**Kick-off memo: lifting vehicle for the parcel depots**

The national postal service is tendering for driverless vehicles that drive under a loaded rack, lift it and carry it to a sorting place. Its depots lose hours to hand-pushed racks. We will offer an inertial navigation lifting AGV, about 300 a year, each delivered with one rack.

**Load and rack**
- Carries 600 kg, rack included, with the load's centre up to 100 mm from the rack's centre in any direction.
- The rack's outline is fixed: 960 x 1080 mm in plan, 326 mm high, with a leg at each corner.
- A carried rack has its feet at least 30 mm off the floor. Lifting takes at most 4 s, and the load stays up without power.

**Driving**
- 1 m/s loaded on dry concrete, indoors; ramps of 4 %; door thresholds of 8 mm.
- Aisles are 1.4 m wide, so a rack can't swing round in them. The vehicle must turn on the spot under a rack, standing or carried, and a carried rack must keep its heading. A quarter turn between the two takes at most 3 s.
- The depots glue code labels to the floor. Each rack carries a code that the vehicle must read from below.

**Power and handling**
- An 8 h shift on one charge. The depots' chargers give 48 V, with contacts 69 mm above the floor.
- At most 200 kg without the rack. Staff must be able to push it clear with a dead battery.

**Safety**
- ISO 3691-4. Driving forward, it must see the standard's lying 200 mm test body and stop short of it. Stop buttons must be in reach at both ends.

**Our shop**
We weld and machine factory vehicles. Our milling machine takes work up to 500 mm long, so a whole chassis doesn't fit. Two fitters with one hoist build each vehicle.

**Design reasoning**

**What has to fit under the rack**

I start with height. A grid of 40 mm square tube under the rack's top leaves 286 mm from floor to bars. The lowered deck is at 268 mm, and its two locating strips reach 277 mm, so they pass with 9 mm to spare. A stroke of 60 mm uses 18 mm to reach the bars and lifts the feet by the other 42 mm.

In plan the feet's inner corners are about 660 mm from the rack's centre. Body ends drawn as 500 mm arcs about the turning centre, plus a 16 mm bumper, turn inside that. Two driven wheels on the crosswise centre line turn the vehicle about that same point. A single steered drive wheel would have to stand at one end, where it takes the room of the battery or the scanner.

The rack's diagonal is 1,445 mm and the aisle 1,400 mm. A fixed deck therefore loses, and the deck turns on a slewing ring.

**Keeping the drive wheels on the floor**

I first set 150 kg for the vehicle, but its pieces add up to about 178 kg, and the rack's to 17 kg. I reckon with 778 kg loaded.

Sprung drive wheels are the simple answer. To brake a loaded vehicle at 0.8 m/s² down a 4 % ramp they must hold 928 N, so at a friction of 0.4 they need about 2.3 kN together, and the empty vehicle weighs only about 1.75 kN, so the springs would lift it off its casters. Rockers share the load in proportion instead. Each has its pivot 180 mm behind the wheel and a caster behind that; the front casters share a beam with a central pivot. Driving forward, the rocker pivots carry 307/487 of a centred load and the wheels 203/383 of that: a third, or 2.5 kN.

A 10 mm step under one front caster tilts the beam by 10/400 = 1.4°, so it gets 1.5°. The rockers get 2.5°. Polyurethane buffers end both travels. The beam lies on its buffers with a slight preload, so it bears part of a one-sided load.

On a 4 % ramp the vehicle needs 305 N, plus about 150 N of rolling resistance. That is 20 N m a wheel at 90 mm radius. A 400 W servo with a 25:1 right-angle reducer gives 29 N m, 87 N m peak, and 120 rpm, which is 1.13 m/s. The reducer's own taper roller bearings carry the wheel. The motors lie lengthwise, which frees the middle for the lift.

**Lifting from four corners with one motor**

Payload and moving platform weigh about 6.3 kN. Four screws could lift that, but they need a chain or belt loop past the wheel motors and the camera column, and a slipped tooth tilts the platform. A central scissor blocks the camera's view of the rack.

I use two cross shafts with 65 mm levers and four links, joined by a tie rod and driven by one 31 mm crank. In mid-stroke the platform rises 32.4 mm for each radian of the crank, which needs about 6.3 kN x 32.4 mm = 204 N m plus friction. A 400 W servo with a 250:1 reducer is rated at 260 N m. The torque falls toward both ends. The motor's brake holds 1.3 x 250 = 325 N m without power. The crank covers 141° at 72°/s: 2 s, or about 3 s with ramps.

Both rods are on the left, so each 30 mm square shaft twists only under its right-hand corner's load. With the payload 100 mm off toward that corner this is about 3.1 kN x 65 mm = 202 N m, or 36 MPa. Two guide rods take the side forces and the deck's torque. They float slightly in the platform, so a bowed floor plate can't jam them.

For the deck, a full rack has about 104 kg m² of inertia. At 150 N m it reaches 51°/s in 0.6 s, so a quarter turn takes about 2.4 s. A 200 W servo, a 50:1 reducer and a 7:1 pinion give that. Nothing electrical turns with the deck, so there is no slip ring.

**Seeing, stopping and power**

One camera looks down through the floor plate on the turning axis, with the gyroscope beside it. A second looks up through platform, ring and a 90 mm hole in the deck. The scanner's beam leaves at 185 mm and dips 2°, to 150 mm at 1 m, so it meets a lying 200 mm body. Its field is 900 mm wide with the lift down, to pass between the legs on the rack's 1,080 mm sides, where the vehicle drives in, and 1,300 mm when carrying.

The drives hold the vehicle to 1 m/s. At 0.8 m/s² it stops from there in 0.63 m, or 0.78 m with the reaction time; the field is 1.7 m long. A safety relay watches stop buttons, bumpers, scanner, lift switches and wheel speeds.

The battery holds 48 V x 30 Ah = 1,440 Wh. At an average of 140 W that is 10.3 h, and still 8.2 h when the pack has aged to 80 %; 24 Ah would last 8.2 h only while new. Casters, a rib and the charging contacts stand close round the tray, so the pack grows upward: thirty 15 Ah cells of 33 x 140 mm stand in five rows in a case 180 mm high, whose plugs pass 3.6 mm under the cover frame. A rear button opens the wheel brakes for pushing, and a socket beside it takes 24 V when the battery is dead.

**Making 300 a year without machining the chassis**

The chassis is an 8 mm S355 floor plate with ribs and rolled walls. It doesn't fit the mill, so accuracy comes from dowel holes reamed in jigs after welding. Lift cheeks, pivot seats and guide towers are finished separately and stand on dowels. The longest piece for the mill, a lift cheek, is 476 mm. Arms, levers and rods are laser cut from S355 plate and faced to 15.5 mm, so end play doesn't depend on the mill plate. Pins are case hardened, and all these joints run in standard wrapped bushes but the crank's, which has a spherical bearing.

The skin is ABS: vacuum formed where it curves two ways, laser cut and bent hot elsewhere. Both suit 300 a year without large moulds. Slots let the panels grow against the steel. The hubs are turned and the tyres moulded onto them. The rack is sawn tube, welded. Motors, reducers, casters, ring and most electronics are bought.

Most signal cables that pass the lift run in a tray on its left, and the battery's power runs in one on the right. Wheel motor leads have loops for the rockers, and the platform's leads have loops for the stroke.

The fitters screw in the servo drives, dowel the lift frame to the chassis, then add the lift drive, guides, cameras, front beam, platform, links and ring. Drive units, the remaining electronics and the skin follow, and the deck goes on last. Two M8 holes in the deck take eye bolts for the hoist. The main breaker is behind a magnetic hatch. A wheel comes off with its cap and six screws.

**Check against the brief**

- 600 kg, 100 mm off centre: met by calculation if the load's centre is at most 1.25 m up. A centred load puts 144 kg on each front caster. 100 mm ahead adds 62 kg to each; 100 mm aside adds at most 150 kg to one, if the beam bears all of the one-sided load. The worst diagonal gives 144 + √(62² + 150²) = 306 kg. Braking at 0.8 m/s² with the load's centre 1 m up adds about 50 kg, and a 4 % ramp 25 kg more. These 380 kg are half as much again as a 250 kg caster takes, so all four are a 400 kg type, 100 mm high. These allow a height of (400 - 306) / 75 = 1.25 m; I ask the postal service how high its loads' centres lie. Braking and thresholds with such a load are to be tested.
- Feet 30 mm up: met, 42 mm. Lift in 4 s: met, about 3 s. Holding without power: met.
- 1 m/s: met; the motors could reach 1.13 m/s and are held to 1 m/s. 4 % ramp: met on torque.
- 8 mm thresholds: to be tested, rolling at 0.4 m/s; missed from a standstill. With both front casters against one, a loaded vehicle needs about 2.2 kN of push and has grip for a little less than half. With a rack up it may not back off for a run, so I ask the postal service: can its depots lay wedges there, 8 / 0.04 = 200 mm long?
- Turning under a rack and keeping its heading: met for room and drives; to be tested with the scanner, since the rack's legs pass in front of it, 666 mm from the turning centre. Its fields for turning must end inside that circle, and their outlines have still to be worked out. Quarter turn in 3 s: met, 2.4 s.
- Floor and rack codes: both cameras are placed for them; reading is to be tested.
- 8 h: met by calculation with a new pack, 1,440 Wh for a shift's 1,120 Wh. Not shown for a pack aged to 80 %: it gives 1,152 Wh, with almost no reserve, and the 140 W are an estimate, to be measured. Above 144 W the pack must be bigger or be replaced sooner.
- Charger: met, 48 V at 69 mm. 200 kg: met at about 178 kg, to be weighed with the 400 kg casters. Pushing by hand with a dead battery: to be tested; it takes a 24 V source at the socket, and the wheels turn their reducers and motors.
- Stop buttons at both ends: there is one at each, but their reach stays open. They are low, at 155 and 192 mm, and a rack turned a quarter overhangs them. If the postal service's staff can't reach them there, a radio stop must be added.
- ISO 3691-4, seeing the lying test body and stopping: to be tested. Level braking needs a friction of about 0.26, more on a ramp or with the load forward. From the motors' 1.13 m/s I estimate 1.6 m on skidding wheels downhill, close to the field's end. So the drives are held to 1 m/s, which leaves at most 1.6 / 1.13 = 1.42 m. The rest of the standard isn't shown: the stop circuit's performance levels and the rules for such narrow aisles are still to be checked.

Some weak spots remain. The rocker pivots are the rear tipping line, so a rack filled only on its rear half limits starts to 0.4 m/s², and with the rack turned a quarter even such a start can lift the front casters. A half load far to one side leaves the opposite drive wheel only about 200 N. So the vehicle must measure the load and where its centre lies as it lifts, and set down any rack that is over 100 mm off centre, unless it is too light to lift a caster or a drive wheel. This need is missed so far: which sensors see each corner's load, how their leads follow the stroke and which unit reads them have still to be worked out. Backward, only the bumper guards, so speed is held to 0.1 m/s. A carried rack's legs stand outside the bumper, so the safety relay bars automatic reversing with the lift up; the vehicle turns round instead. Low objects close to the nose are also left to the bumper, but its 13 mm of travel suit 0.1 m/s, not 1 m/s. A sensor for them has yet to be found.

The model below doesn't have the load measurement yet. Its release waits for that, for the other open points above and for the postal service's answers about the wedges, the loads' height and the stop buttons.

design.py (build123d, millimetres) builds the pieces and their assembly, and ends with product, the parts list, where each made piece names the folder of its shop programs. Its other words: bodies: what moves as one, the first standing still; joins: how the copies of a body hold; joints: a tree, each at 0 in the pose drawn; stops: copies that meet at the end of a range; loops: pins that close a linkage; couples: gears, screws, belts and cables; rolls: how it runs on the floor; cables: drawn only; order: each copy with the way it comes from, and how far; show: about six seconds of the product at work; along: threaded on before the wire is fixed; bends: pressed aside as the other moves; carries: the load of its use; yearly: how many are made in a year; spec: the ratings, loads, sizes and flows of such a product; drives: what moves each axis; tools: tool points with their payload; unit: two parts of one bought reducer or screw. Part 1 of 5:

FILE: design.py
"""Inertial navigation lifting AGV, 600 kg, shown with the lift up and a rack on its deck. +x is forward, +y left."""

import math
from functools import cache

from build123d import *


def sin(degrees):
    return math.sin(math.radians(degrees))


def cos(degrees):
    return math.cos(math.radians(degrees))


def polar(radius, degrees):
    return radius * cos(degrees), radius * sin(degrees)


def heading(a, b):
    return math.degrees(math.atan2(b[1] - a[1], b[0] - a[0]))


def grid(xs, ys):
    return [(x, y) for x in xs for y in ys]


def pair(half, middle=0):
    return middle + half, middle - half


def bolt_circle(diameter, count, first=0):
    return [polar(diameter / 2, first + 360 * k / count) for k in range(count)]


# ---------------------------------------------------------------- stock and standards
SIDES = (1, -1)  # left, right
SHEET, FLOOR, PAD, SLAB, PLATE_STOCK, CRANK_STOCK = 2.66, 7.94, 9.53, 12.7, 15.88, 19.05  # stock sheet and plate
PLATE = 15.5  # arms, seats and rods are faced to this, so that their end play doesn't hang on the rolling mill
BEND_R = 2.7  # inside radius of the brackets' bends
PANEL, SHELL = 4, 3  # ABS sheet, and the wall of the formed covers
LEAD_IN = 0.5  # chamfer on bores and shaft ends
EDGE_BREAK = 0.5  # chamfer on the cut edges of floor plate, deck, wheel hubs and the rack's short bars, which a hand meets
MOUTH_BREAK = 0.3  # the same at the tapped and reamed holes in the floor plate's underside
PITCH = {3: 0.5, 4: 0.7, 5: 0.8, 6: 1, 8: 1.25, 10: 1.5, 12: 1.75}
CLEAR = {3: 3.4, 4: 4.5, 5: 5.5, 6: 6.6, 8: 9, 10: 11, 12: 13}
CAP_HEAD = {3: 5.5, 4: 7, 5: 8.5, 6: 10, 8: 13, 10: 16}  # ISO 4762
BUTTON_HEAD = {3: 5.7, 4: 7.6, 5: 9.5, 6: 10.5, 8: 14}  # ISO 7380
SUNK_HEAD = 2.24  # ISO 10642, times the thread
KEY, SMALL_KEY = {3: 2.5, 4: 3, 5: 4, 6: 5, 8: 6, 10: 8}, {4: 2.5, 6: 4, 8: 5, 12: 8}  # of cap screws, and of button and countersunk ones
SMALL_DOWEL, DOWEL_PLAY, DOWEL_DEPTH, DOWEL_FLOAT = (6, 16), 0.03, 9, 2  # ISO 2338; a foot has a reamed hole for one, and a slot for the second
CLINCH_HOLE, CLINCH_SHANK = {3: 4.2, 4: 5.4, 5: 6.4}, 0.9  # self-clinching nuts
CLINCH_BODY = {3: (6.3, 1.5), 4: (7.9, 2), 5: (8.7, 2)}

# ---------------------------------------------------------------- body in plan
END_R, HALF_WIDTH, CORNER_R = 500, 335, 160  # the ends are arcs about the turning centre
ROLL_FLAT = 6  # straight between two rolled arcs
END_ANGLE = math.degrees(math.asin((HALF_WIDTH - CORNER_R) / math.hypot(END_R - CORNER_R, ROLL_FLAT)) - math.atan2(ROLL_FLAT, END_R - CORNER_R))
CORNER = ((END_R - CORNER_R) * cos(END_ANGLE) - ROLL_FLAT * sin(END_ANGLE), HALF_WIDTH - CORNER_R)

# ---------------------------------------------------------------- skin
SKIRT_Z, BUMPER_TOP, SKIRT_TOP, PANEL_Z, WALL_TOP, COVER_TOP = 24, 48, 90, 108, 232, 248
BUMPER_OUT, BUMPER_EDGE = 16, 9
BUMPER_WALL = 1.5  # the hollow edge switches after 2 mm and lies flat after 13
ARCH_R, SEAM, TRIM = 105, 0.8, 0.3  # TRIM: gap at the trimmed edges of the formed covers
PANEL_NOSE = (250, 286)  # x of the panel's slanted edge, below and above
PANEL_TIP_R, PANEL_END = 25, 140  # the panel ends where the rear corner faces 140 deg
PANEL_SCREW_X, PANEL_SCREW_Z, PANEL_SCREW_ANGLE, PANEL_SLOT = 145, 121, 107, 24
REAR_SCREW_ANGLES = (153, 171, 189, 207)
SKIRT_SCREW_X, SKIRT_SCREW_Z, SKIRT_SCREW_ANGLES = 200, 42, (-65, -22, 0, 22, 65)  # under the bumper
SKIRT_NOTCH, SKIRT_NOTCH_X = 28, 252  # on the left side, half behind the bumper
HATCH_X, HATCH_Z, HATCH_NOTCH_Z, HATCH_NOTCH = -187, 132, 196, (16, 24)  # the finger notch's depth and height
FINGER_ROOM = (56, 28)  # in the wall behind the notch, to hook a finger behind the hatch
HATCH_WINDOW = (-200, -285, 152, 210)  # x and z of the opening behind the hatch
RADIO_WINDOWS, RADIO_WINDOW = (-7, 7), (178, 60, 76)  # heading from the rear; z, width and height, behind the rear cover
ANTENNA = (12, 60, 2)
MAGNET_D, MAGNET_HOLE, MAGNET_T, MAGNETS = 10, 10.2, 2, grid((-205, -278), (142, 221))
NOSE_DRAFT, NOSE_EDGE, SLOT_BACK, SLOT_CORNER, SLOT_COVE = 1.5, 7, 398, 10, (1.5, 282)
ROOF_X, ROOF_BOND = SLOT_BACK - 2, 0.1  # the slot roof's rear edge, and its glue line
NOSE_X = CORNER[0] - 4
COVER_INSET, COVER_DRAFT, COVER_EDGE = 2, 5, 12
APRON, APRON_GAP = (225, 167, 25), 4  # half length, half width, corner; the gap round it takes no finger
COVER_OPENING = tuple(size + APRON_GAP for size in APRON)
COVER_SCREWS = grid((150, 272), pair(302))
COVER_BRACKET = (28, 212, 40, 8)  # width, lowest z, reach, bend radius
COVER_FRAME, FRAME_SCREWS = (600, 396, 4.76), grid(pair(165), pair(185))  # it bears the covers all round their opening
FRAME_Z = COVER_TOP - SHELL - COVER_FRAME[2]
LIGHT_ANGLE, LIGHT_Z, LIGHT_W, LIGHT_H = 45, 108, 18, 116
LIGHT_DEPTH, LIGHT_SCREWS, LIGHT_POCKET, LENS_THREAD = 14, pair(50), (11, 88, 4), 9
LIGHT_WINDOW = (LIGHT_W + 1, LIGHT_H + 2)
BOARD, LIGHT_BOARD = 1.6, (24, 114)
STOP_HOLE, BUTTON_HOLE = 22.5, 16.5  # for 22 and 16 mm buttons of IEC 60947-5-1
FRONT_STOP, START_BUTTONS = (-21, 155), ((-8.5, 158), (-5.3, 158))  # heading of the skin there, and z
REAR_STOP = (159, 192)
BRAKE_RELEASE, SERVICE_SOCKET = (200, 192), (204, 192)
CHARGE_Z, CHARGE_WINDOW = 69, (92, 26)

# ---------------------------------------------------------------- chassis
FLOOR_Z = 26
FLOOR_TOP = FLOOR_Z + FLOOR
RIB_X, REAR_RIB_X, RIB_HALF, RIB_H = -102, -250, 226, 30  # a rib on each side of the rockers' pivots
CAMERA_HOLE, CASTER_HOLE, FLOOR_WINDOW = 80, 156, (70, 200)  # the window lies under the battery tray
WHEEL_BAY = ((62, 166, 30), (88, 272, 8), (ARCH_R, 291, 8))  # half length, y and corner of each step of the floor's cut-out
GUARD_Y, GUARD_LEG_Y, GUARD_FOOT, GUARD_WAIST = (272, 327), 293, 133, 78
GUARD_SCREWS = grid(pair(124), (310,))

# ---------------------------------------------------------------- running gear
WHEEL_R, WHEEL_W, TRACK = 90, 50, 600
HUB_R, HUB_SEAT, HUB_WEB, HUB_DISH_R, CAP_D, CAP_T, CAP_SINK, CAP_PLAY = 82, 13, 12, 72, 76, 3, 6, 0.5
HUB_PILOT, WHEEL_BOLTS = 24, bolt_circle(42, 6, 30)
TYRE_GROOVE, TYRE_GROOVES, TYRE_KEY, TYRE_KEYS = (6, 2), pair(15, WHEEL_W / 2), (8, 4), 12  # in the rim, filled by the tyre
ROCKER_Y, PIVOT_X, SEAT_H = 261, -180, 41
SWING, BEAM_SWING = 2.5, 1.5  # enough for a 5 % ramp, or a 10 mm sill, which is taken rolling at 0.4 m/s; on its buffers the tail is still 9 mm off the floor
PIVOT_Z = FLOOR_TOP + SEAT_H
SEAT_R, SEAT_FOOT, SEAT_SCREWS = 22, (84, 12), pair(32)
PIN_D, PIN_STUB, RUN, PRESS, END_PLAY = 20, 18, 0.04, 0.03, 0.2  # pins: journal, pressed end, and their fits
PIVOT_COLLAR, PIVOT_RELIEF = 25, (1, 0.5)  # a pivot pin's pressed middle, and the radius and depth of the grooves at its shoulders
BUSH_WALL, BUSH_FLANGE, BUSH_L, BUSH_OVERSIZE = 1.5, 1.5, 15, 0.06  # ISO 3547 flanged bushes
BUSH_BEND, BUSH_CHAMFER = 1.5, 1.6  # the radius under their flange, and the seats' chamfer that clears it
STEP = PLATE + BUSH_FLANGE + END_PLAY  # from one plate of a pivot to the next
CLIP_GROOVE, CLIP_T, CLIP_W, PIN_END = 19, 1.2, 1.3, 3  # DIN 471 for 20 mm
SWING_BUFFER, BUFFER_AT, BUFFER_STUD = (30, 10), 85, 7  # polyurethane: 6 kN squeeze it 1 mm, and 2 mm leave the wheel motor clear of the floor plate
BEAM_BUFFER, BEAM_BUFFER_AT, BEAM_PRELOAD = (40, 15), 95, 0.3  # both press on the beam with 2 kN, so that it bears part of a one-sided load, 120 N m for each mrad
CASTER_X, REAR_CASTER_X, CASTER_Y = 335, -355, 200
CASTER_H, CASTER_R, CASTER_TRAIL, CASTER_PLATE = 100, 37.5, 28, (84, 100, 5)
CASTER_BOLTS, PAD_OUT = grid(pair(30), pair(40)), 76
ROCKER_BACK, ROCKER_NECK = (40, 27), (130, 78)  # out from the pivot and over it; rocker and beam have deep necks, for a caster's blow on a sill
BEAM_BACK, BEAM_NECK, BEAM_KEEL = (45, 44), (145, 88), (60, 36)  # the same; the keel's half length between the buffers, and its depth under the pin
ARM_TIP, ARM_FILLET = (34, 6), 20  # an arm's end, past the caster's axis and over its pad, and its corners
ARM_NOSE_R = 56  # the boss round the reducer

# ---------------------------------------------------------------- motors and reducers: 60 mm servo flange
MOTOR_SIDE, MOTOR_FLANGE, MOTOR_PILOT, MOTOR_SHAFT, MOTOR_BOLTS = 60, 8, 50, (14, 30), bolt_circle(70, 4, 45)
MOTOR_400, MOTOR_200, MOTOR_CAP = 120, 100, 28  # lengths with brake and encoder
MOTOR_PLUGS, MOTOR_PLUG_X = (42, 16), 37  # power and encoder plug, from the rear end and the axis
WHEEL_RATIO, LIFT_RATIO, TURN_RATIO = 25, 250, 50
WHEEL_BOX = dict(side=88, depth=84, drop=42, reach=108, pilot=66, thread=8, bolts=bolt_circle(92, 4, 45), core=36)
TURN_BOX = dict(side=62, depth=93, drop=62, reach=66, pilot=40, thread=6, bolts=bolt_circle(64, 4, 45), core=24)
WHEEL_FLANGE = (58, TRACK / 2 - WHEEL_W / 2 + HUB_SEAT - ROCKER_Y - PLATE / 2)  # across, and out of the reducer
LIFT_BOX_D, LIFT_BOX_L, LIFT_BOX_H, LIFT_FLANGE, LIFT_OUTPUT_L = 120, 140, 62, 80, 72
LIFT_BEARING, LIFT_BEARINGS = (70, 100, 20), (12, 48)  # 32914, and their depths under the flange; the rod's 7.4 kN tilt the pair with 500 N m
LIFT_FOOT, LIFT_FOOT_AT, LIFT_FOOT_BOLTS = (156, 96, 14), 74, grid(pair(69), (-34, 0, 34))
LIFT_FOOT_DOWELS = grid(pair(62), (17,))  # they set the crank's plane, and hold the foot against the rod's twist, 13 kN each at the drive's peak
MOTOR_PAD, PAD_SLOT, PAD_SLOT_W, PAD_WINDOW = (168, 100), 3, LIFT_FOOT[0] + 0.2, (100, 60)

# ---------------------------------------------------------------- deck, from the top down
DECK_TOP, DECK_R, DECK_HALF, DECK_CORNER, GRIP = 328, 460, 295, 100, 3
DECK_Z = DECK_TOP - GRIP - PAD
DECK_HOLE, DECK_WINDOW, GRIP_HOLE, GRIP_MARGIN = 90, (110, 2), 304, 4
LIFTING_EYES = grid((0,), pair(75))  # M8, for two DIN 580 eye bolts that hoist the vehicle
STRIP_X, STRIP_SCREWS = 194, pair(90)
STRIP = (20, 232, 12)
RING_H, RING_STEP, RING_BORE, RING_RACE, RING_RIM, RING_FACE = 36, 4, 200, 250, 304, 20
RING_BOLTS, DECK_BOLTS, RING_DOWELS = bolt_circle(222, 8, 22.5), bolt_circle(280, 8, 22.5), bolt_circle(222, 2, 45)
RING_SINK, DOWEL, DOWEL_SLOT = 9, (10, 20), 1  # a dowel that locates one way only stands in a hole that is this much longer the other way
DOWEL_ROOM = DOWEL[1] / 2 + 0.5  # the lift reducer's dowel holes are blind, so its foot shuts both dowels in over the floor plate
MODULE, RING_TEETH, PINION_TEETH, BACKLASH = 2.5, 126, 18, 0.08  # backlash of each wheel
PINION_ANGLE, PINION_FACE, PINION_GAP, PINION_BORE, PINION_KEY = 196, 22, 3, 16, (5, 10.3)  # DIN 6885 keyway
PINION_AT = polar(MODULE * (RING_TEETH + PINION_TEETH) / 2, PINION_ANGLE)
RING_Z, RING_SEAT = DECK_Z - RING_H, (196, 256, 0.5)  # the seat is milled flat into the platform: inside, outside, depth
PLATFORM_TOP = RING_Z + RING_SEAT[2]
PLATFORM_Z = PLATFORM_TOP - SLAB
PLATFORM, PLATFORM_HOLE, PLATFORM_EAR, PLATFORM_NOTCH = (360, 296), 96, 42, (250, 115)
APRON_Z, APRON_X, APRON_EAR, APRON_THREAD = COVER_TOP - 11, (20, 150), 12, 8  # its lower edge, its screws and the platform's ears for them
ZERO_AT, FLAG_H = (-78, 0), 6  # zero switch, and the screw head that it sees under the deck
SWITCH_D, SWITCH_L, SWITCH_GAP, THIN_NUT = 12, 50, 2, (18, 6)  # M12 x 1 proximity switch

# ---------------------------------------------------------------- lift
STROKE, LEVER, LINK, CRANK, CONROD = 60, 65, 111, 31, 128
CONROD_EYE, TIE_EYE = 68, 104  # from a bell crank's lift arm; both rods lie on the driven side, so a shaft twists under one corner's load only
LUG_X, LEVER_Y, LINK_REACH, CRANK_X = 135, 134, 61, 220
EYE_R, ROD_W, LEVER_HUB_R, SQUARE, JOURNAL = 18, 22, 32, 30, 25
BUSH_SEAT, JOURNAL_SEAT, ROD_D = PIN_D + 2 * BUSH_WALL, JOURNAL + 2 * BUSH_WALL, JOURNAL - 2 * RUN
BALL_JOINT, BIG_END_R = (35, 12, 16, 29), 27  # GE20: outside, outer and inner width, ball
BALL_SHIM, CRANK_POCKET = (28, PIN_D, 1.5), 3.4  # DIN 988; the crank's pin stays off its pocket's floor, so its screw clamps the inner ring on this shim
SQUARE_HOLE, LEVER_SLIT, LEVER_EAR, PINCH_X = SQUARE + 0.05, 1.6, (38, 14, 20), -29.5  # the clamping hubs; the ear's reach, its screw seat and its far side
PIN_SINK, PIN_HEAD, PIN_THREAD = 3, (32, 7), 12  # the drive pins stand in pockets, each under one screw
CRANK_D, CRANK_T, CRANK_SINK, CRANK_BOLTS = 86, 18.5, (14, 8.5), bolt_circle(63, 6)[1:]
CRANK_DOWEL = polar(30, 150)  # it clocks the crank, and bears the peak of 480 N m without the screws' friction, at 204 MPa in shear
FAN_R, CRANK_STOP, STOP_SLEEVE, CRANK_OVERRUN = 62, 58, (28, 20, 17), 3  # the crank's fan meets a sleeved pin below its axis, well before either dead centre
TILT = math.degrees(math.asin(STROKE / 2 / LEVER))  # of the bell cranks at the top of the stroke
LUG_Z = PLATFORM_Z - SEAT_H
SHAFT_Z = LUG_Z - math.sqrt(LINK**2 - (LINK_REACH - LEVER * cos(TILT)) ** 2) - STROKE / 2
SHAFT_X = pair(LUG_X, -LINK_REACH)  # front, rear
LIFT_PINS = [(x + LEVER * cos(TILT), SHAFT_Z + STROKE / 2) for x in SHAFT_X]
TIE_PINS = [(x + LEVER * cos(TILT + TIE_EYE), SHAFT_Z + LEVER * sin(TILT + TIE_EYE)) for x in SHAFT_X]
CRANK_AT = (CRANK_X, FLOOR_TOP + PLATE_STOCK - PAD_SLOT + LIFT_BOX_H)
STOP_PIN = (CRANK_X, CRANK_AT[1] - CRANK_STOP)
LIFT_FACE_Y = LEVER_Y + PLATE / 2 - CRANK_T
CHEEK_Y, CHEEK_X, CHEEK_LOW, CHEEK_BOSS = LEVER_Y + STEP, (-226, 250), 38, 28
CHEEK_SCREWS, CHEEK_DOWELS, LUG_DOWELS = (-165, -60, 25, 110, 195), (240, -200), pair(16)
GUIDE_Y, TOWER_D, TOWER_H, TOWER_ROOM, TOWER_FOOT, TOWER_BOLTS = 85, 48, 155, 36, (75, 20), bolt_circle(58, 4, 45)
TOWER_DOWELS, TOWER_DOWEL_HOLE = bolt_circle(58, 2), 6.1
ROD_HEAD, ROD_WASHER = (32, 6), (25, 10.5, 4)
ROD_PLAY, ROD_END_PLAY = 0.1, 0.5  # a rod isn't clamped to the platform: it may lean 8 mrad in it, and follows its tower on a bowed floor plate
ROD_SPIGOT, ROD_FLATS, ROD_TIP, ROD_SLOT = (17, SLAB + ROD_END_PLAY), 14, 1, 11  # the second rod's greased flats slide 1.5 each way in a slot that points at the first
ROD_Z = PLATFORM_Z - ROD_END_PLAY
BUFFER_D, BUFFER_H, STOP_RING, OVERRUN = 16, 8, (32, 24.6, 4), 0.3  # the guides' rubber stops lie this far past the stroke
ROD_L = ROD_Z - FLOOR_TOP - BUFFER_H - STROKE - OVERRUN
TOWER_STEP = BUFFER_H + STROKE + 2 * OVERRUN + ROD_HEAD[1] + STOP_RING[2] + BUSH_FLANGE
SHAFT_FLOAT = 0.4  # the squares end this far inside the hubs, which are clamped where the end play is right
SWITCH_LEAD, SWITCH_POST, SWITCH_PLATE_SCREWS = 10, 20, grid(pair(22), (-32,))  # the switches stand so many degrees past the ends of the rear tie pin's arc
LIFT_SWITCHES = [polar(LEVER, 180 - TIE_EYE - s * (TILT + SWITCH_LEAD)) for s in SIDES]  # top, bottom; from the rear shaft, with x toward the rear


def small_end(tilt):
    """Where the connecting rod holds the front bell crank."""
    x, z = polar(LEVER, tilt + CONROD_EYE)
    return SHAFT_X[0] + x, SHAFT_Z + z


def crank_angle(pin):
    """Where the crank points when the connecting rod's small end is at pin."""
    span = math.dist(pin, CRANK_AT)
    return heading(CRANK_AT, pin) % 360 - math.degrees(math.acos((span**2 + CRANK**2 - CONROD**2) / (2 * span * CRANK)))


def drop_at(turn):
    """How far the platform has sunk when the crank has turned so far from the top."""
    x, z = polar(CRANK, CRANK_UP + turn)
    shaft, pin = (SHAFT_X[0], SHAFT_Z), (CRANK_AT[0] + x, CRANK_AT[1] + z)
    span = math.dist(shaft, pin)
    tilt = heading(shaft, pin) + math.degrees(math.acos((span**2 + LEVER**2 - CONROD**2) / (2 * span * LEVER))) - CONROD_EYE
    return LUG_Z - SHAFT_Z - LEVER * sin(tilt) - math.sqrt(LINK**2 - (LINK_REACH - LEVER * cos(tilt)) ** 2)


CRANK_UP, CRANK_DOWN = (crank_angle(small_end(s * TILT)) for s in SIDES)
CRANK_PIN = (CRANK_AT[0] + CRANK * cos(CRANK_UP), CRANK_AT[1] + CRANK * sin(CRANK_UP))

# ---------------------------------------------------------------- electrics and their trays
SHELF_POST, NOSE_POST = 140, 140
SHELF_POSTS, WING_POSTS, NOSE_POSTS = grid((298, 372), pair(115)), grid((-290,), pair(276)) + grid((-232,), pair(190)), grid((425,), pair(110))  # the nose's screws stand behind the scanner's fields
TRAY_TOP = FLOOR_TOP + SHELF_POST + SHEET
SLOT_FLOOR = FLOOR_TOP + NOSE_POST + SHELL
SHELF, TONGUE_W, TONGUE_WINDOW = (286, 388, 246), 30, (12, 16)  # x from and to, half width
TONGUE_NECK = (20, 30, 100)  # behind the scanner slot: its offset along the tongue, its lower end over the light's middle, and its reach
SHELF_NOTCH, LEAD_ANGLE, LEAD_HOLE, NOSE_WASHER = (12, 84), 11, 6, (24, 8.4, 2)  # ways for the cables from the nose and the bumpers
BATTERY_X, BATTERY, BATTERY_FEET, BATTERY_GRIP = -361, (170, 232, 180), 4, (90, 22, 20)
BATTERY_TOP = FLOOR_TOP + SHEET + BATTERY_FEET + BATTERY[2]
BATTERY_PLAY, TRAY_LIP, TRAY_SCREWS = 1, (160, 26), grid(pair(50, BATTERY_X), pair(60))
TRAY_HALF = BATTERY[1] / 2 + BATTERY_PLAY + SHEET / 2
WING = [(-400, 100), (-400, 262), (-372, 285), (-176, 285), (-176, 168), (-282, 168), (-282, 100)]
STRAP_PAD, STRAP_GAP = (36, 200, 6), 4  # foam, squeezed into the gap
STRAP_W, STRAP_FOOT, STRAP_SCREWS = 40, 150, grid((BATTERY_X,), pair(140))
DUCT_Y, DUCT_W, DUCT_H, DUCT_X, DUCT_SCREWS = 196, 50, 20, (-200, 306), (-189, 295)
DUCT_WALL_X, DUCT_FLANGE, TIE_SLOT = (-180, 222), 22, (8, 4)  # each tray's inner wall rises beside the lift and carries the cover frame
DROP_X, DROP_Y, DROP_Z, DROP_HOLE = (-98, -84, -70, -56), 188, 114, 5.2  # where four cables go down through the left tray and under the tie rod
DROP_WINDOW, DROP_AT, DROP_SLIT = (68, 20), (-77, 193), 0.6  # their plugs pass the window; each lead is then pushed sideways into the slit grommet
HARNESS_X, HARNESS_W, TIE, TRAY_TIES, PLATE_TIE = 256, 46, (1.2, 4.8), (20, 95), (60, 6.2)
CLAMP, CLAMP_PITCH, CLAMP_POST = (12, 24, 14), 13, 30  # twin cable clamps
FLOOR_CLAMPS, PLATFORM_CLAMP = grid((130,), pair(255.5)), (ZERO_AT[0] + CLAMP_PITCH / 2, 35)
DRIVE_X, DRIVE_Y, DRIVE_ZS, DRIVE_BRACKET, DRIVE_FOOT_SCREWS = 200, 319, (84, 164), (126, 262, 205), grid(pair(45), (273,))
SCANNER_X, SCANNER, SCANNER_HEAD, SCANNER_PORTS = 440, (60, 54), (56, 10, 16, 5), pair(12)  # the head across, and the heights of its collar, window and cap
SCAN_Z, SCAN_DIP = 185, 2  # the beam leaves just over the slot's floor and dips ahead, to 150 at 1 m: it meets the lying 200 mm test piece of ISO 3691-4 all over its field
SCANNER_Z = SCAN_Z - SCANNER[1] - SCANNER_HEAD[1] - SCANNER_HEAD[2] / 2
SCANNER_HOLE = SCANNER_HEAD[0] + 4
SCANNER_SCREWS, SCANNER_LEG, SCANNER_FEET = grid(pair(20), pair(20)), 53, grid(pair(18, SCANNER_X), pair(70))
CAMERA, CAMERA_SCREWS = (50, 32), [(18, 18), (-18, -18)]
CAMERA_SOCKET, CAMERA_SOCKET_Z, CAMERA_PLUG, PLUG_HOLE = (12, 10), 20, (15, 45, 8), 20  # IEC 61076-2-101 M12, on the camera's side; the straight plug and its thread
CAMERA_Z, CAMERA_LEG, CAMERA_FEET, CAMERA_BRACKET_W = 120, -66, grid((-84,), pair(18)), 80
CAMERA_POST, CAMERA_POSTS = 50, grid((0,), pair(32))  # the rack camera's lens is 71 mm under a standing rack's code and 113 under a carried one's
CAMERA_CLAMP = (36, 13, CAMERA_Z + SHEET)  # it keeps the rack camera's lead off the front cross shaft
CAMERA_TRAY_Z = CAMERA_Z + SHEET + CAMERA_POST
IO_AT, IO_BOARD, IO_SCREWS, IO_SPACER = (342, 102), (80, 124), grid(pair(35), pair(57)), 10
IO_ROW, IO_REAR, IO_FRONT, IO_PLUG_H = 33, (-42, -25, -8, 43), (-36, -12, 12, 36), 7  # the board's two rows of sockets
EAR, EAR_T = 6, 2  # the cased units' screws stand this far beyond their ends
CONTROLLER, CONVERTER, BREAKER, CONTACTOR = (132, 104, 38), (120, 60, 28), (44, 66, 20), (60, 40, 36)
BUS_BLOCK, SAFETY_RELAY, SERVO_DRIVE, GYROSCOPE = (66, 36, 24), (66, 70, 23), (100, 76, 30), (32, 32, 18)
FUSE_HOLDER = (22, 14, 16)
SPEAKER_AT, SPEAKER, SPEAKER_SCREWS = (190, -95), (66, 48, 28), grid(pair(26), pair(26))
CHARGE_X, CHARGE_SCREWS = -472, pair(56)

# ---------------------------------------------------------------- rack
RACK, RACK_H, TUBE, TUBE_WALL, TUBE_R, RACK_BAR = (960, 1080), 326, 40, 1.5, 2, 148
GUSSET, LEG_CAP, CODE_PLATE, FOOT = 86, 1.52, 6, (46, 28, 3)
CODE_PLATE_GAP, FOOT_GRIP = 0.3, 0.3  # room in the welded cell, and the rubber cap's stretch, a side
FOOT_DRAIN = 20  # in the plate under each leg: it vents the weld and drains the wash before coating
RACK_TOP = DECK_TOP + TUBE
RACK_CLEAR = RACK_TOP - RACK_H  # under the feet while it is carried


# ================================================================ shared shapes and frames
UP, DOWN, AXIS = (0, 0, 1), (0, 0, -1), [(0, 0)]
ON_BASE = (Align.CENTER, Align.CENTER, Align.MIN)
UNDER = (Align.CENTER, Align.CENTER, Align.MAX)


def facing(point, way, x=None):
    """The frame at point whose z runs along way."""
    return Plane(origin=point, x_dir=x, z_dir=way).location


def upright(x, y, z, angle=0):
    """The frame of a plate that stands lengthwise; angle turns it from forward to up."""
    return Pos(x, y, z) * Rot(90, 0, 0) * Rot(0, 0, angle)


def on_skin(angle, z, inset=0):
    """The frame on an end or corner of the body where the skin faces angle: z outward, y up."""
    if abs(sin(angle)) <= sin(END_ANGLE):
        x, y = polar(END_R - inset, angle)
    else:
        x, y = polar(CORNER_R - inset, angle)
        x, y = x + math.copysign(CORNER[0], x), y + math.copysign(CORNER[1], y)
    return facing((x, y, z), (cos(angle), sin(angle), 0), (-sin(angle), cos(angle), 0))


def on_flank(x, side, z):
    """The same on a straight side."""
    return facing((x, side * HALF_WIDTH, z), (0, side, 0), (-side, 0, 0))


def on_nose(angle, z):
    """The same on the nose cover, which leans in by its draft."""
    return on_skin(angle, SKIRT_TOP) * Rot(-NOSE_DRAFT, 0, 0) * Pos(0, z - SKIRT_TOP)


def plan(inset):
    """The body's outline, inset all round."""
    arc = polar(END_R - inset, END_ANGLE)
    flat = (arc[0] - ROLL_FLAT * sin(END_ANGLE), arc[1] + ROLL_FLAT * cos(END_ANGLE))
    side = (CORNER[0], HALF_WIDTH - inset)
    with BuildSketch() as outline:
        with BuildLine():
            for s in SIDES:
                ThreePointArc((s * arc[0], -arc[1]), (s * (END_R - inset), 0), (s * arc[0], arc[1]))
                Line((-side[0], s * side[1]), (side[0], s * side[1]))
            for sx, sy in grid(SIDES, SIDES):
                Line((sx * arc[0], sy * arc[1]), (sx * flat[0], sy * flat[1]))
                RadiusArc((sx * flat[0], sy * flat[1]), (sx * side[0], sy * side[1]), -sx * sy * (CORNER_R - inset))
        make_face()
    return outline.sketch


def band(outer, inner, bottom, top):
    """A wall round the body, between two insets."""
    with BuildPart() as wall:
        with BuildSketch(Plane.XY.offset(bottom)):
            add(plan(outer))
            add(plan(inner), mode=Mode.SUBTRACT)
        extrude(amount=top - bottom)
    return wall.part


def cut_arches():
    with BuildSketch(Plane.XZ) as arch:
        with Locations((0, WHEEL_R)):
            Circle(ARCH_R)
            Rectangle(2 * ARCH_R, WHEEL_R, align=(Align.CENTER, Align.MAX))
    extrude(arch.sketch, amount=HALF_WIDTH + 2 * BUMPER_OUT, both=True, mode=Mode.SUBTRACT)


def cut_charge_window():
    with BuildSketch(Plane.XY.offset(CHARGE_Z)) as sector:
        Polygon((0, 0), (-2 * END_R, CHARGE_WINDOW[0]), (-2 * END_R, -CHARGE_WINDOW[0]), align=None)
    extrude(sector.sketch, amount=CHARGE_WINDOW[1] / 2, both=True, mode=Mode.SUBTRACT)


def cut_box(frames, width, height, depth=30, radius=0):
    """A window through a wall at each frame."""
    with BuildSketch(*[Plane(frame) for frame in frames]) as window:
        RectangleRounded(width, height, radius) if radius else Rectangle(width, height)
    extrude(window.sketch, amount=depth / 2, both=True, mode=Mode.SUBTRACT)


def drill(places, diameter, depth=30):
    """Through holes, depth / 2 to each side of their places."""
    with Locations(*places):
        Cylinder(diameter / 2, depth, mode=Mode.SUBTRACT)


def drill_blind(places, diameter, depth):
    with Locations(*places):
        Cylinder(diameter / 2, depth, align=UNDER, mode=Mode.SUBTRACT)


def tap_blind(places, thread, depth):
    """Tapped holes, with the core hole three pitches deeper."""
    drill_blind(places, thread, depth)
    drill_blind(places, thread - PITCH[thread], depth + 3 * PITCH[thread])


def countersink(places, thread, depth):
    with Locations(*places):
        CounterSinkHole(CLEAR[thread] / 2, SUNK_HEAD * thread / 2, depth, 90)


def bore(points, diameter, top=PLATE / 2, lead_in=LEAD_IN):
    """Fitted holes through a plate, with a lead-in on top."""
    with Locations(*[(x, y, top) for x, y in points]):
        CounterSinkHole(diameter / 2, diameter / 2 + lead_in, 2 * PLATE, 90)


def dowel_holes(places):
    """In a milled sole: a reamed hole at the first place, and a slot along x at the second."""
    d = SMALL_DOWEL[0] + DOWEL_PLAY
    drill_blind(places[:1], d, DOWEL_DEPTH)
    drill_blind(places[:1], SMALL_DOWEL[0] - 0.2, DOWEL_DEPTH + 1)
    for place in places[1:]:
        with BuildSketch(Plane(place)) as slot:
            SlotCenterToCenter(DOWEL_FLOAT, d)
        extrude(slot.sketch, amount=-DOWEL_DEPTH, mode=Mode.SUBTRACT)


def pin_seats(points, top=PLATE / 2, depth=PIN_SINK):
    """For a drive pin: a bored pocket with a lead-in, and the thread of its screw."""
    drill_blind(at_height(points, top), PIN_D, depth)
    with Locations(*at_height(points, top)):
        Cone(PIN_D / 2, PIN_D / 2 + LEAD_IN, LEAD_IN, align=UNDER, mode=Mode.SUBTRACT)
    drill(points, PIN_THREAD, 3 * PLATE)


def on_sole(xs, y):
    """Places on the lower edge of a plate."""
    return [facing((x, y, 0), (0, -1, 0), (1, 0, 0)) for x in xs]


def at_height(points, z):
    return [Pos(x, y, z) for x, y in points]


def from_below(points, z):
    return [facing((x, y, z), DOWN) for x, y in points]


def turned(points):
    """Revolves a half section of (radius, z) about z."""
    with BuildSketch(Plane.XZ) as section:
        Polygon(*points, align=None)
    revolve(section.sketch, Axis.Z)


def tapered_arm(length, hub_r, tip_r):
    """Two rounds on the x axis and the tangents between them."""
    lean = math.degrees(math.acos((hub_r - tip_r) / length))
    (hx, hy), (tx, ty) = polar(hub_r, lean), polar(tip_r, lean)
    with BuildSketch() as arm:
        with BuildLine():
            ThreePointArc((hx, hy), (-hub_r, 0), (hx, -hy))
            Line((hx, -hy), (length + tx, -ty))
            ThreePointArc((length + tx, -ty), (length + tip_r, 0), (length + tx, ty))
            Line((length + tx, ty), (hx, hy))
        make_face()
    return arm.sketch


def vertices_at(sketch, points):
    return [v for v in sketch.vertices() if any(math.dist((v.X, v.Y), p) < 0.01 for p in points)]


def folded(corners, radius=BEND_R):
    """The section of bent sheet whose middle runs through corners, with square bends."""
    ways = [(Vector(b) - Vector(a)).normalized() for a, b in zip(corners, corners[1:])]
    lefts = [Vector(-w.Y, w.X) * SHEET / 2 for w in ways]
    shifts = [lefts[0], *(a + b for a, b in zip(lefts, lefts[1:])), lefts[-1]]
    faces = {s: [tuple(Vector(c) + n * s)[:2] for c, n in zip(corners, shifts)] for s in SIDES}
    with BuildSketch() as section:
        Polygon(*faces[-1], *faces[1][::-1], align=None)
        for k, (a, b) in enumerate(zip(ways, ways[1:]), 1):
            inside = 1 if a.cross(b).Z > 0 else -1
            fillet(vertices_at(section, [faces[inside][k]]), radius)
            fillet(vertices_at(section, [faces[-inside][k]]), radius + SHEET)
    return section.sketch


def hat(foot, leg, bottom, top):
    """A hat section between the heights of its two undersides."""
    low, high = bottom + SHEET / 2, top + SHEET / 2
    return folded([(-foot, low), (-leg, low), (-leg, high), (leg, high), (leg, low), (foot, low)])


def gear_outline(teeth, first=0):
    """Involute teeth of 20 deg, the first at that angle."""
    pitch = MODULE * teeth / 2
    base, tip, root = pitch * cos(20), pitch + MODULE, pitch - 1.25 * MODULE

    def involute(r):
        a = math.acos(base / max(r, base))
        return math.tan(a) - a

    def half(r):
        return math.degrees((math.pi * MODULE / 2 - BACKLASH) / (2 * pitch) + involute(pitch) - involute(r))

    start = max(base, root)
    flank = (start, (start + tip) / 2, tip) if base < root else (start, start + (pitch - start) / 3, pitch, (pitch + tip) / 2, tip)
    edges = []
    for a in (first + 360 * k / teeth for k in range(teeth)):
        for s in SIDES:
            points = [polar(r, a + s * half(r)) for r in flank]
            edges += [Edge.make_three_point_arc(*points[n:n + 3]) for n in range(0, len(points) - 1, 2)]
            if base > root:
                edges.append(Edge.make_line(polar(root, a + s * half(root)), points[0]))
        edges.append(Edge.make_line(polar(tip, a - half(tip)), polar(tip, a + half(tip))))
        edges.append(Edge.make_line(polar(root, a + half(root)), polar(root, a + 360 / teeth - half(root))))
    return Face(Wire.combine(edges)[0])


# ================================================================ places that several pieces share
SKIRT_SCREWS = {end: [on_flank(end * SKIRT_SCREW_X, s, SKIRT_SCREW_Z) for s in SIDES] + [on_skin(a + 90 - 90 * end, SKIRT_SCREW_Z, 0.1) for a in SKIRT_SCREW_ANGLES] for end in SIDES}
PANEL_SCREWS = {s: [*(on_flank(x, s, PANEL_SCREW_Z) for x in pair(PANEL_SCREW_X)), on_skin(s * PANEL_SCREW_ANGLE, PANEL_SCREW_Z)] for s in SIDES}
REAR_SCREWS = [on_skin(a, PANEL_SCREW_Z) for a in REAR_SCREW_ANGLES]
WALL_SCREWS = {1: SKIRT_SCREWS[1] + [PANEL_SCREWS[s][0] for s in SIDES], -1: SKIRT_SCREWS[-1] + PANEL_SCREWS[1][1:] + PANEL_SCREWS[-1][1:] + REAR_SCREWS}
MAGNET_PLACES = [on_flank(x, -1, z) * Pos(0, 0, -PANEL) * Rot(180, 0, 0) for x, z in MAGNETS]
NOTCH_PLACE = on_flank(HATCH_X - 2 * SEAM, -1, HATCH_NOTCH_Z)
REAR_PORTS = [on_skin(*BRAKE_RELEASE), on_skin(*SERVICE_SOCKET)]
LIGHTS = [on_skin(s * LIGHT_ANGLE, LIGHT_Z) for s in SIDES]
BUMPER_LEADS = {end: on_skin(90 - 90 * end + LEAD_ANGLE, SKIRT_SCREW_Z) for end in SIDES}
PIVOTS = [*(upright(PIVOT_X, s * ROCKER_Y, PIVOT_Z) for s in SIDES), facing((CASTER_X, 0, PIVOT_Z), (1, 0, 0), (0, 1, 0))]  # left, right, beam
SEATS = [pivot * Rot(0, turn, 0) * Pos(0, 0, -STEP) for pivot in PIVOTS for turn in (0, 180)]
LUGS = [Pos(x, s * LEVER_Y, LUG_Z) * Rot(90, 0, 0) * Rot(0, 90 - 90 * s, 180) for x, s in grid(pair(LUG_X), SIDES)]
CASTERS = grid((CASTER_X, REAR_CASTER_X), pair(CASTER_Y))  # front left, front right, rear left, rear right
WHEEL_BOXES = [facing((0, s * (ROCKER_Y - PLATE / 2), WHEEL_R), (0, s, 0), (1, 0, 0)) for s in SIDES]
WHEELS = [box * Pos(0, 0, PLATE + WHEEL_FLANGE[1] - HUB_SEAT) for box in WHEEL_BOXES]
LIFT_BOX = facing((CRANK_AT[0], LIFT_FACE_Y, CRANK_AT[1]), (0, 1, 0), (-1, 0, 0))
CRANK_PLACE = LIFT_BOX * Rot(0, 0, 180 - CRANK_UP)
PAD_AT = (CRANK_X, LIFT_FACE_Y - LIFT_FOOT_AT)
TURN_PLACE = Pos(*PINION_AT, PLATFORM_Z) * Rot(0, 0, PINION_ANGLE - 90)
PINION_PLACE = Pos(*PINION_AT, PLATFORM_Z) * Rot(0, 0, PINION_ANGLE + 180 / PINION_TEETH)
GUIDES = grid((0,), pair(GUIDE_Y))
SCANNER_PLACE = Pos(SCANNER_X, 0, SCAN_Z) * Rot(0, SCAN_DIP, 0) * Pos(0, 0, SCANNER_Z - SCAN_Z)
UNITS = {  # where each cased unit stands, with its length along its frame's own x
    "controller": Pos(-318, 212, TRAY_TOP),
    "converter": Pos(-322, -200, TRAY_TOP),
    "breaker": Pos(-215, -258, TRAY_TOP),
    "fuse holder": Pos(-225, -208, TRAY_TOP),
    "contactor": Pos(362, -198, TRAY_TOP) * Rot(0, 0, 90),
    "bus block": Pos(340, -106, TRAY_TOP) * Rot(0, 0, 90),
    "safety relay": Pos(340, -12, TRAY_TOP) * Rot(0, 0, 90),
    "gyroscope": Pos(-42, 0, CAMERA_Z + SHEET) * Rot(0, 0, 90),
}
DRIVE_BRACKETS = [Pos(DRIVE_X, 0, 0) * Rot(0, 0, 90 - 90 * s) for s in SIDES]
DRIVE_SEATS = [facing((0, DRIVE_Y, z), (0, -1, 0), (1, 0, 0)) for z in DRIVE_ZS]


def ears(place, size):
    return [place * Pos(x, 0) for x in pair(size[0] / 2 + EAR)]


def foot_screws(seat):
    return [seat * facing((x, SEAT_FOOT[1] - SEAT_H, 0), (0, 1, 0)) for x in SEAT_SCREWS]


def spots(frames):
    return [(frame.position.X, frame.position.Y) for frame in frames]


def shifted(points, by):
    return [(x + by[0], y + by[1]) for x, y in points]


WING_UNITS = ears(UNITS["controller"], CONTROLLER) + ears(UNITS["converter"], CONVERTER) + ears(UNITS["breaker"], BREAKER) + ears(UNITS["fuse holder"], FUSE_HOLDER)
SHELF_UNITS = ears(UNITS["contactor"], CONTACTOR) + ears(UNITS["bus block"], BUS_BLOCK) + ears(UNITS["safety relay"], SAFETY_RELAY)
BUFFERS, BEAM_BUFFERS = spots(pivot * Pos(x, 0) for pivot in PIVOTS[:2] for x in pair(BUFFER_AT)), grid((CASTER_X,), pair(BEAM_BUFFER_AT))
GUARD_FEET = [(x, s * y) for s in SIDES for x, y in GUARD_SCREWS]
DRIVE_FEET = spots(bracket * Pos(x, y) for bracket in DRIVE_BRACKETS for x, y in DRIVE_FOOT_SCREWS)
CHARGE_FEET = grid((CHARGE_X,), CHARGE_SCREWS)
FLOOR_TAPPED = {
    8: spots(screw for seat in SEATS for screw in foot_screws(seat)) + BUFFERS + BEAM_BUFFERS + NOSE_POSTS,
    6: GUIDES + SHELF_POSTS + WING_POSTS + TRAY_SCREWS + CHARGE_FEET,
    5: GUARD_FEET + DRIVE_FEET + CAMERA_FEET,
    4: SCANNER_FEET + shifted(SPEAKER_SCREWS, SPEAKER_AT) + FLOOR_CLAMPS,
}
CHEEK_BOLTS, TOWER_SCREWS = grid(CHEEK_SCREWS, pair(CHEEK_Y)), [p for guide in GUIDES for p in shifted(TOWER_BOLTS, guide)]
FLOOR_SUNK = CHEEK_BOLTS + TOWER_SCREWS
FLOOR_DOWELS = spots(SEATS) + grid(CHEEK_DOWELS, pair(CHEEK_Y)) + [p for guide in GUIDES for p in shifted(TOWER_DOWELS, guide)]
PLATFORM_DOWELS = spots(lug * Pos(x, 0) for lug in LUGS for x in LUG_DOWELS)
PLATFORM_TAPPED = {8: RING_BOLTS, 4: [PLATFORM_CLAMP]}
LUG_SCREWS = spots(screw for lug in LUGS for screw in foot_screws(lug))
TURN_SCREWS = spots(TURN_PLACE * Pos(*p) for p in TURN_BOX["bolts"])
STRIP_HOLES = grid(pair(STRIP_X), STRIP_SCREWS)
APRON_SCREWS = [facing((x, s * APRON[1], PLATFORM_Z + SLAB / 2), (0, s, 0)) for x, s in grid(APRON_X, SIDES)]  # of the front half
APRON_HOLES = [Pos(0, 0, -PLATFORM_Z) * Rot(0, 0, turn) * at * Pos(0, 0, -SHEET) for turn in (0, 180) for at in APRON_SCREWS]  # in the platform's edge
DUCT_REAR, DUCT_FRONT, HARNESS_SCREWS = (at_height(grid((x,), pair(DUCT_Y)), TRAY_TOP) for x in (*DUCT_SCREWS, HARNESS_X))


# ================================================================ chassis
def make_floor_plate():
    with BuildPart() as plate:
        with BuildSketch(Plane.XY.offset(FLOOR_Z)):
            add(plan(PANEL))
            with Locations(*CASTERS):
                Circle(CASTER_HOLE / 2, mode=Mode.SUBTRACT)
            Circle(CAMERA_HOLE / 2, mode=Mode.SUBTRACT)
            with Locations(SPEAKER_AT):
                Circle(SPEAKER[1] / 2, mode=Mode.SUBTRACT)
            with Locations((BATTERY_X, 0)):
                RectangleRounded(*FLOOR_WINDOW, 20, mode=Mode.SUBTRACT)
            for half, y, corner in WHEEL_BAY:
                with Locations(*grid((0,), pair(y + HALF_WIDTH / 2))):
                    RectangleRounded(2 * half, HALF_WIDTH, corner, mode=Mode.SUBTRACT)
        extrude(amount=FLOOR)
        chamfer(plate.faces().filter_by(Axis.Z).edges(), EDGE_BREAK)
        for d, points in (*FLOOR_TAPPED.items(), (SMALL_DOWEL[0] - PRESS, FLOOR_DOWELS)):
            with Locations(*from_below(points, FLOOR_Z)):
                CounterSinkHole(d / 2, d / 2 + MOUTH_BREAK, FLOOR, 90)
        countersink(from_below(FLOOR_SUNK, FLOOR_Z), 8, FLOOR)
    return plate.part


def make_cross_rib():
    with BuildPart() as rib:
        with BuildSketch():
            Trapezoid(2 * RIB_HALF, RIB_H, 55, align=(Align.CENTER, Align.MIN))
        extrude(amount=SLAB / 2, both=True)
    return rib.part


def make_motor_pad():
    """The lift reducer's foot sits in its slot, on two dowels."""
    with BuildPart() as pad:
        Box(*MOTOR_PAD, PLATE_STOCK, align=ON_BASE)
        with Locations((0, 0, PLATE_STOCK)):
            Box(PAD_SLOT_W, MOTOR_PAD[1], PAD_SLOT, align=UNDER, mode=Mode.SUBTRACT)
        cut_box([Location()], *PAD_WINDOW, 2 * PLATE_STOCK, 12)
        drill(LIFT_FOOT_BOLTS, 10, 2 * PLATE_STOCK)
        bore(LIFT_FOOT_DOWELS, DOWEL[0] - PRESS, PLATE_STOCK - PAD_SLOT)
    return pad.part


def make_front_wall():
    with BuildPart() as wall:
        add(band(PANEL, PANEL + SHEET, FLOOR_TOP, WALL_TOP))
        split(bisect_by=Plane.YZ.offset(SEAM / 4))
        cut_arches()
        with Locations((NOSE_X - SEAM, 0, PANEL_Z)):
            Box(END_R, 2 * END_R, WALL_TOP, align=(Align.MIN, Align.CENTER, Align.MIN), mode=Mode.SUBTRACT)
        cut_box(LIGHTS, LIGHT_W + 3, LIGHT_H + 3)
        drill([BUMPER_LEADS[1]], LEAD_HOLE)
        drill(WALL_SCREWS[1], CLINCH_HOLE[4])
    return wall.part

def make_rear_wall():
    x0, x1, z0, z1 = HATCH_WINDOW
    with BuildPart() as wall:
        add(band(PANEL, PANEL + SHEET, FLOOR_TOP, WALL_TOP))
        split(bisect_by=Plane.YZ.offset(-SEAM / 4), keep=Keep.BOTTOM)
        cut_arches()
        cut_box([on_flank((x0 + x1) / 2, s, (z0 + z1) / 2) for s in SIDES], x0 - x1, z1 - z0, radius=8)
        cut_box([on_skin(180 + a, RADIO_WINDOW[0]) for a in RADIO_WINDOWS], *RADIO_WINDOW[1:], radius=8)
        cut_box([NOTCH_PLACE], *FINGER_ROOM, radius=10)
        cut_charge_window()
        drill([on_skin(*REAR_STOP)], STOP_HOLE)
        drill(REAR_PORTS, BUTTON_HOLE)
        drill([BUMPER_LEADS[-1]], LEAD_HOLE)
        drill(WALL_SCREWS[-1], CLINCH_HOLE[4])
    return wall.part


BRACKET_HOLE = (0, COVER_SCREWS[0][1] - HALF_WIDTH + PANEL + SHEET, 0)


def make_cover_bracket():
    """Its origin lies on the wall's inner face, under the cover."""
    width, bottom, reach, radius = COVER_BRACKET
    with BuildPart() as bracket:
        section = folded([(-SHEET / 2, bottom - COVER_TOP + SHELL), (-SHEET / 2, -SHEET / 2), (-reach, -SHEET / 2)], radius)
        extrude(Plane.YZ * section, amount=width / 2, both=True)
        drill([BRACKET_HOLE], CLINCH_HOLE[4])
    return bracket.part


def make_wheel_guard():
    r = ARCH_R + 1
    low, leg = FLOOR_TOP + SHEET / 2, r + SHEET / 2
    with BuildPart() as guard:
        with BuildSketch(Plane.XZ.offset(-GUARD_Y[1])):
            with Locations((0, WHEEL_R)):
                Circle(r + SHEET)
                Circle(r, mode=Mode.SUBTRACT)
                Rectangle(3 * r, 2 * r, align=(Align.CENTER, Align.MAX), mode=Mode.SUBTRACT)
            for s in SIDES:
                add(folded([(s * GUARD_FOOT, low), (s * leg, low), (s * leg, WHEEL_R)]))
        extrude(amount=GUARD_Y[1] - GUARD_Y[0])
        with Locations((0, GUARD_LEG_Y, GUARD_WAIST)):
            Box(3 * r, GUARD_LEG_Y, GUARD_WAIST, align=(Align.CENTER, Align.MAX, Align.MAX), mode=Mode.SUBTRACT)
        drill(at_height(GUARD_SCREWS, FLOOR_TOP), CLEAR[5], 8)
    return guard.part


# ================================================================ skin
def skirt(end):
    with BuildPart() as strip:
        add(band(0, PANEL, SKIRT_Z, SKIRT_TOP))
        split(bisect_by=Plane.YZ.offset(end * ARCH_R), keep=Keep.TOP if end > 0 else Keep.BOTTOM)
        drill([BUMPER_LEADS[end]], LEAD_HOLE)
        drill([on_flank(end * SKIRT_NOTCH_X, 1, BUMPER_TOP)], SKIRT_NOTCH)
        countersink(SKIRT_SCREWS[end], 4, 2 * PANEL)
    return strip.part


def make_front_skirt():
    with BuildPart() as strip:
        add(skirt(1))
        cut_box(LIGHTS, *LIGHT_WINDOW)
    return strip.part


def make_rear_skirt():
    with BuildPart() as strip:
        add(skirt(-1))
        cut_charge_window()
    return strip.part


def cut_screw_slots(frames):
    """Slots let the ABS grow against the steel wall."""
    with BuildSketch(*[Plane(frame) for frame in frames]) as slots:
        SlotOverall(PANEL_SLOT, CLEAR[4] + 0.5)
    extrude(slots.sketch, amount=2 * PANEL, both=True, mode=Mode.SUBTRACT)


def seam_plane(side, gap):
    """Across the rear corner at the side panel's end; it faces the panel."""
    frame = Plane(on_skin(side * PANEL_END, 0))
    return Plane(frame.origin, z_dir=frame.x_dir * -side).offset(gap)


def make_front_panel():
    """Flat, so both sides take the same piece; it meets the rear one in a seam over the wheel."""
    with BuildPart() as panel:
        with BuildSketch(Plane.XZ.offset(-HALF_WIDTH)) as face:
            Polygon((SEAM / 2, PANEL_Z), (PANEL_NOSE[0], PANEL_Z), (PANEL_NOSE[1], WALL_TOP), (SEAM / 2, WALL_TOP), align=None)
            fillet(vertices_at(face.sketch_local, [(PANEL_NOSE[0], PANEL_Z)]), PANEL_TIP_R)
        extrude(amount=PANEL)
        cut_arches()
        cut_screw_slots(PANEL_SCREWS[1][:1])
    return panel.part


def make_left_panel():
    with BuildPart() as panel:
        add(band(0, PANEL, PANEL_Z, WALL_TOP))
        split(bisect_by=Plane.YZ.offset(-SEAM / 2), keep=Keep.BOTTOM)
        split(bisect_by=Plane.XZ, keep=Keep.BOTTOM)
        split(bisect_by=seam_plane(1, SEAM / 2))
        cut_arches()
        cut_screw_slots(PANEL_SCREWS[1][1:])
    return panel.part


def make_right_panel():
    left = make_left_panel()
    with BuildPart() as panel:
        mirror(left, about=Plane.XZ)
        with Locations((HATCH_X, 0, HATCH_Z)):
            Box(END_R, 2 * END_R, WALL_TOP, align=(Align.MAX, Align.CENTER, Align.MIN), mode=Mode.SUBTRACT)
    return panel.part


def make_hatch():
    with BuildPart() as hatch:
        add(band(0, PANEL, HATCH_Z + 2 * SEAM, WALL_TOP))
        split(bisect_by=Plane.YZ.offset(HATCH_X - 2 * SEAM), keep=Keep.BOTTOM)
        split(bisect_by=Plane.XZ)
        split(bisect_by=seam_plane(-1, SEAM / 2))
        with BuildSketch(Plane(NOTCH_PLACE)):
            SlotOverall(2 * HATCH_NOTCH[0], HATCH_NOTCH[1])
        extrude(amount=-PANEL, mode=Mode.SUBTRACT)
        drill_blind(MAGNET_PLACES, MAGNET_HOLE, MAGNET_T)
    return hatch.part


def make_rear_cover():
    with BuildPart() as cover:
        add(band(0, PANEL, PANEL_Z, WALL_TOP))
        for s in SIDES:
            split(bisect_by=seam_plane(s, -SEAM / 2), keep=Keep.BOTTOM)
        cut_screw_slots(REAR_SCREWS)
        drill([on_skin(*REAR_STOP)], STOP_HOLE)
        drill(REAR_PORTS, BUTTON_HOLE)
    return cover.part


def nose_form(inset, below=0, above=0):
    """The solid nose: its outside at inset 0, the forming tool at inset SHELL."""
    foot, lean = SKIRT_TOP - below, inset - below * math.tan(math.radians(NOSE_DRAFT))
    with BuildPart() as form:
        with BuildSketch(Plane.XY.offset(foot)):
            add(plan(lean))
        extrude(amount=SLOT_FLOOR - inset - foot, taper=NOSE_DRAFT)
        fillet(form.edges().group_by(Axis.Z)[-1], NOSE_EDGE - inset)
        with BuildSketch(Plane.XY.offset(foot)) as cheeks:
            add(plan(lean))
            split(bisect_by=Plane.YZ.offset(SLOT_BACK - lean), keep=Keep.BOTTOM)
            fillet(cheeks.vertices().group_by(Axis.X)[-1], SLOT_CORNER + 2 * SHELL - lean)
        extrude(amount=WALL_TOP + above - foot, taper=NOSE_DRAFT)
    return form.part


def make_nose_cover():
    (cove, half), lean = SLOT_COVE, (SLOT_FLOOR - SKIRT_TOP) * math.tan(math.radians(NOSE_DRAFT))
    with BuildPart() as nose:
        add(nose_form(0))
        with BuildSketch(Plane.XZ):
            with Locations((SLOT_BACK - lean, SLOT_FLOOR)):
                Rectangle(2 * cove, 2 * cove)
                with Locations((cove, cove)):
                    Circle(cove, mode=Mode.SUBTRACT)
        extrude(amount=half, both=True)
        add(nose_form(SHELL, 5, 5), mode=Mode.SUBTRACT)
        split(bisect_by=Plane.YZ.offset(NOSE_X))
        split(bisect_by=Plane.XY.offset(SKIRT_TOP + TRIM))
        cut_box(LIGHTS, *LIGHT_WINDOW)
        drill([(SCANNER_X, 0, SLOT_FLOOR)], SCANNER_HOLE)
        drill(at_height(NOSE_POSTS, SLOT_FLOOR), CLEAR[8])
        drill([on_nose(*FRONT_STOP)], STOP_HOLE)
        drill([on_nose(*button) for button in START_BUTTONS], BUTTON_HOLE)
    return nose.part


def cover_form(inset, below=0):
    """The solid top of the body: its outside at inset 0, the forming tool at inset SHELL."""
    with BuildPart() as form:
        with BuildSketch(Plane.XY.offset(WALL_TOP - below)):
            add(plan(COVER_INSET + inset - below * math.tan(math.radians(COVER_DRAFT))))
        extrude(amount=COVER_TOP - inset - WALL_TOP + below, taper=COVER_DRAFT)
        fillet(form.edges().group_by(Axis.Z)[-1], COVER_EDGE - inset)
    return form.part
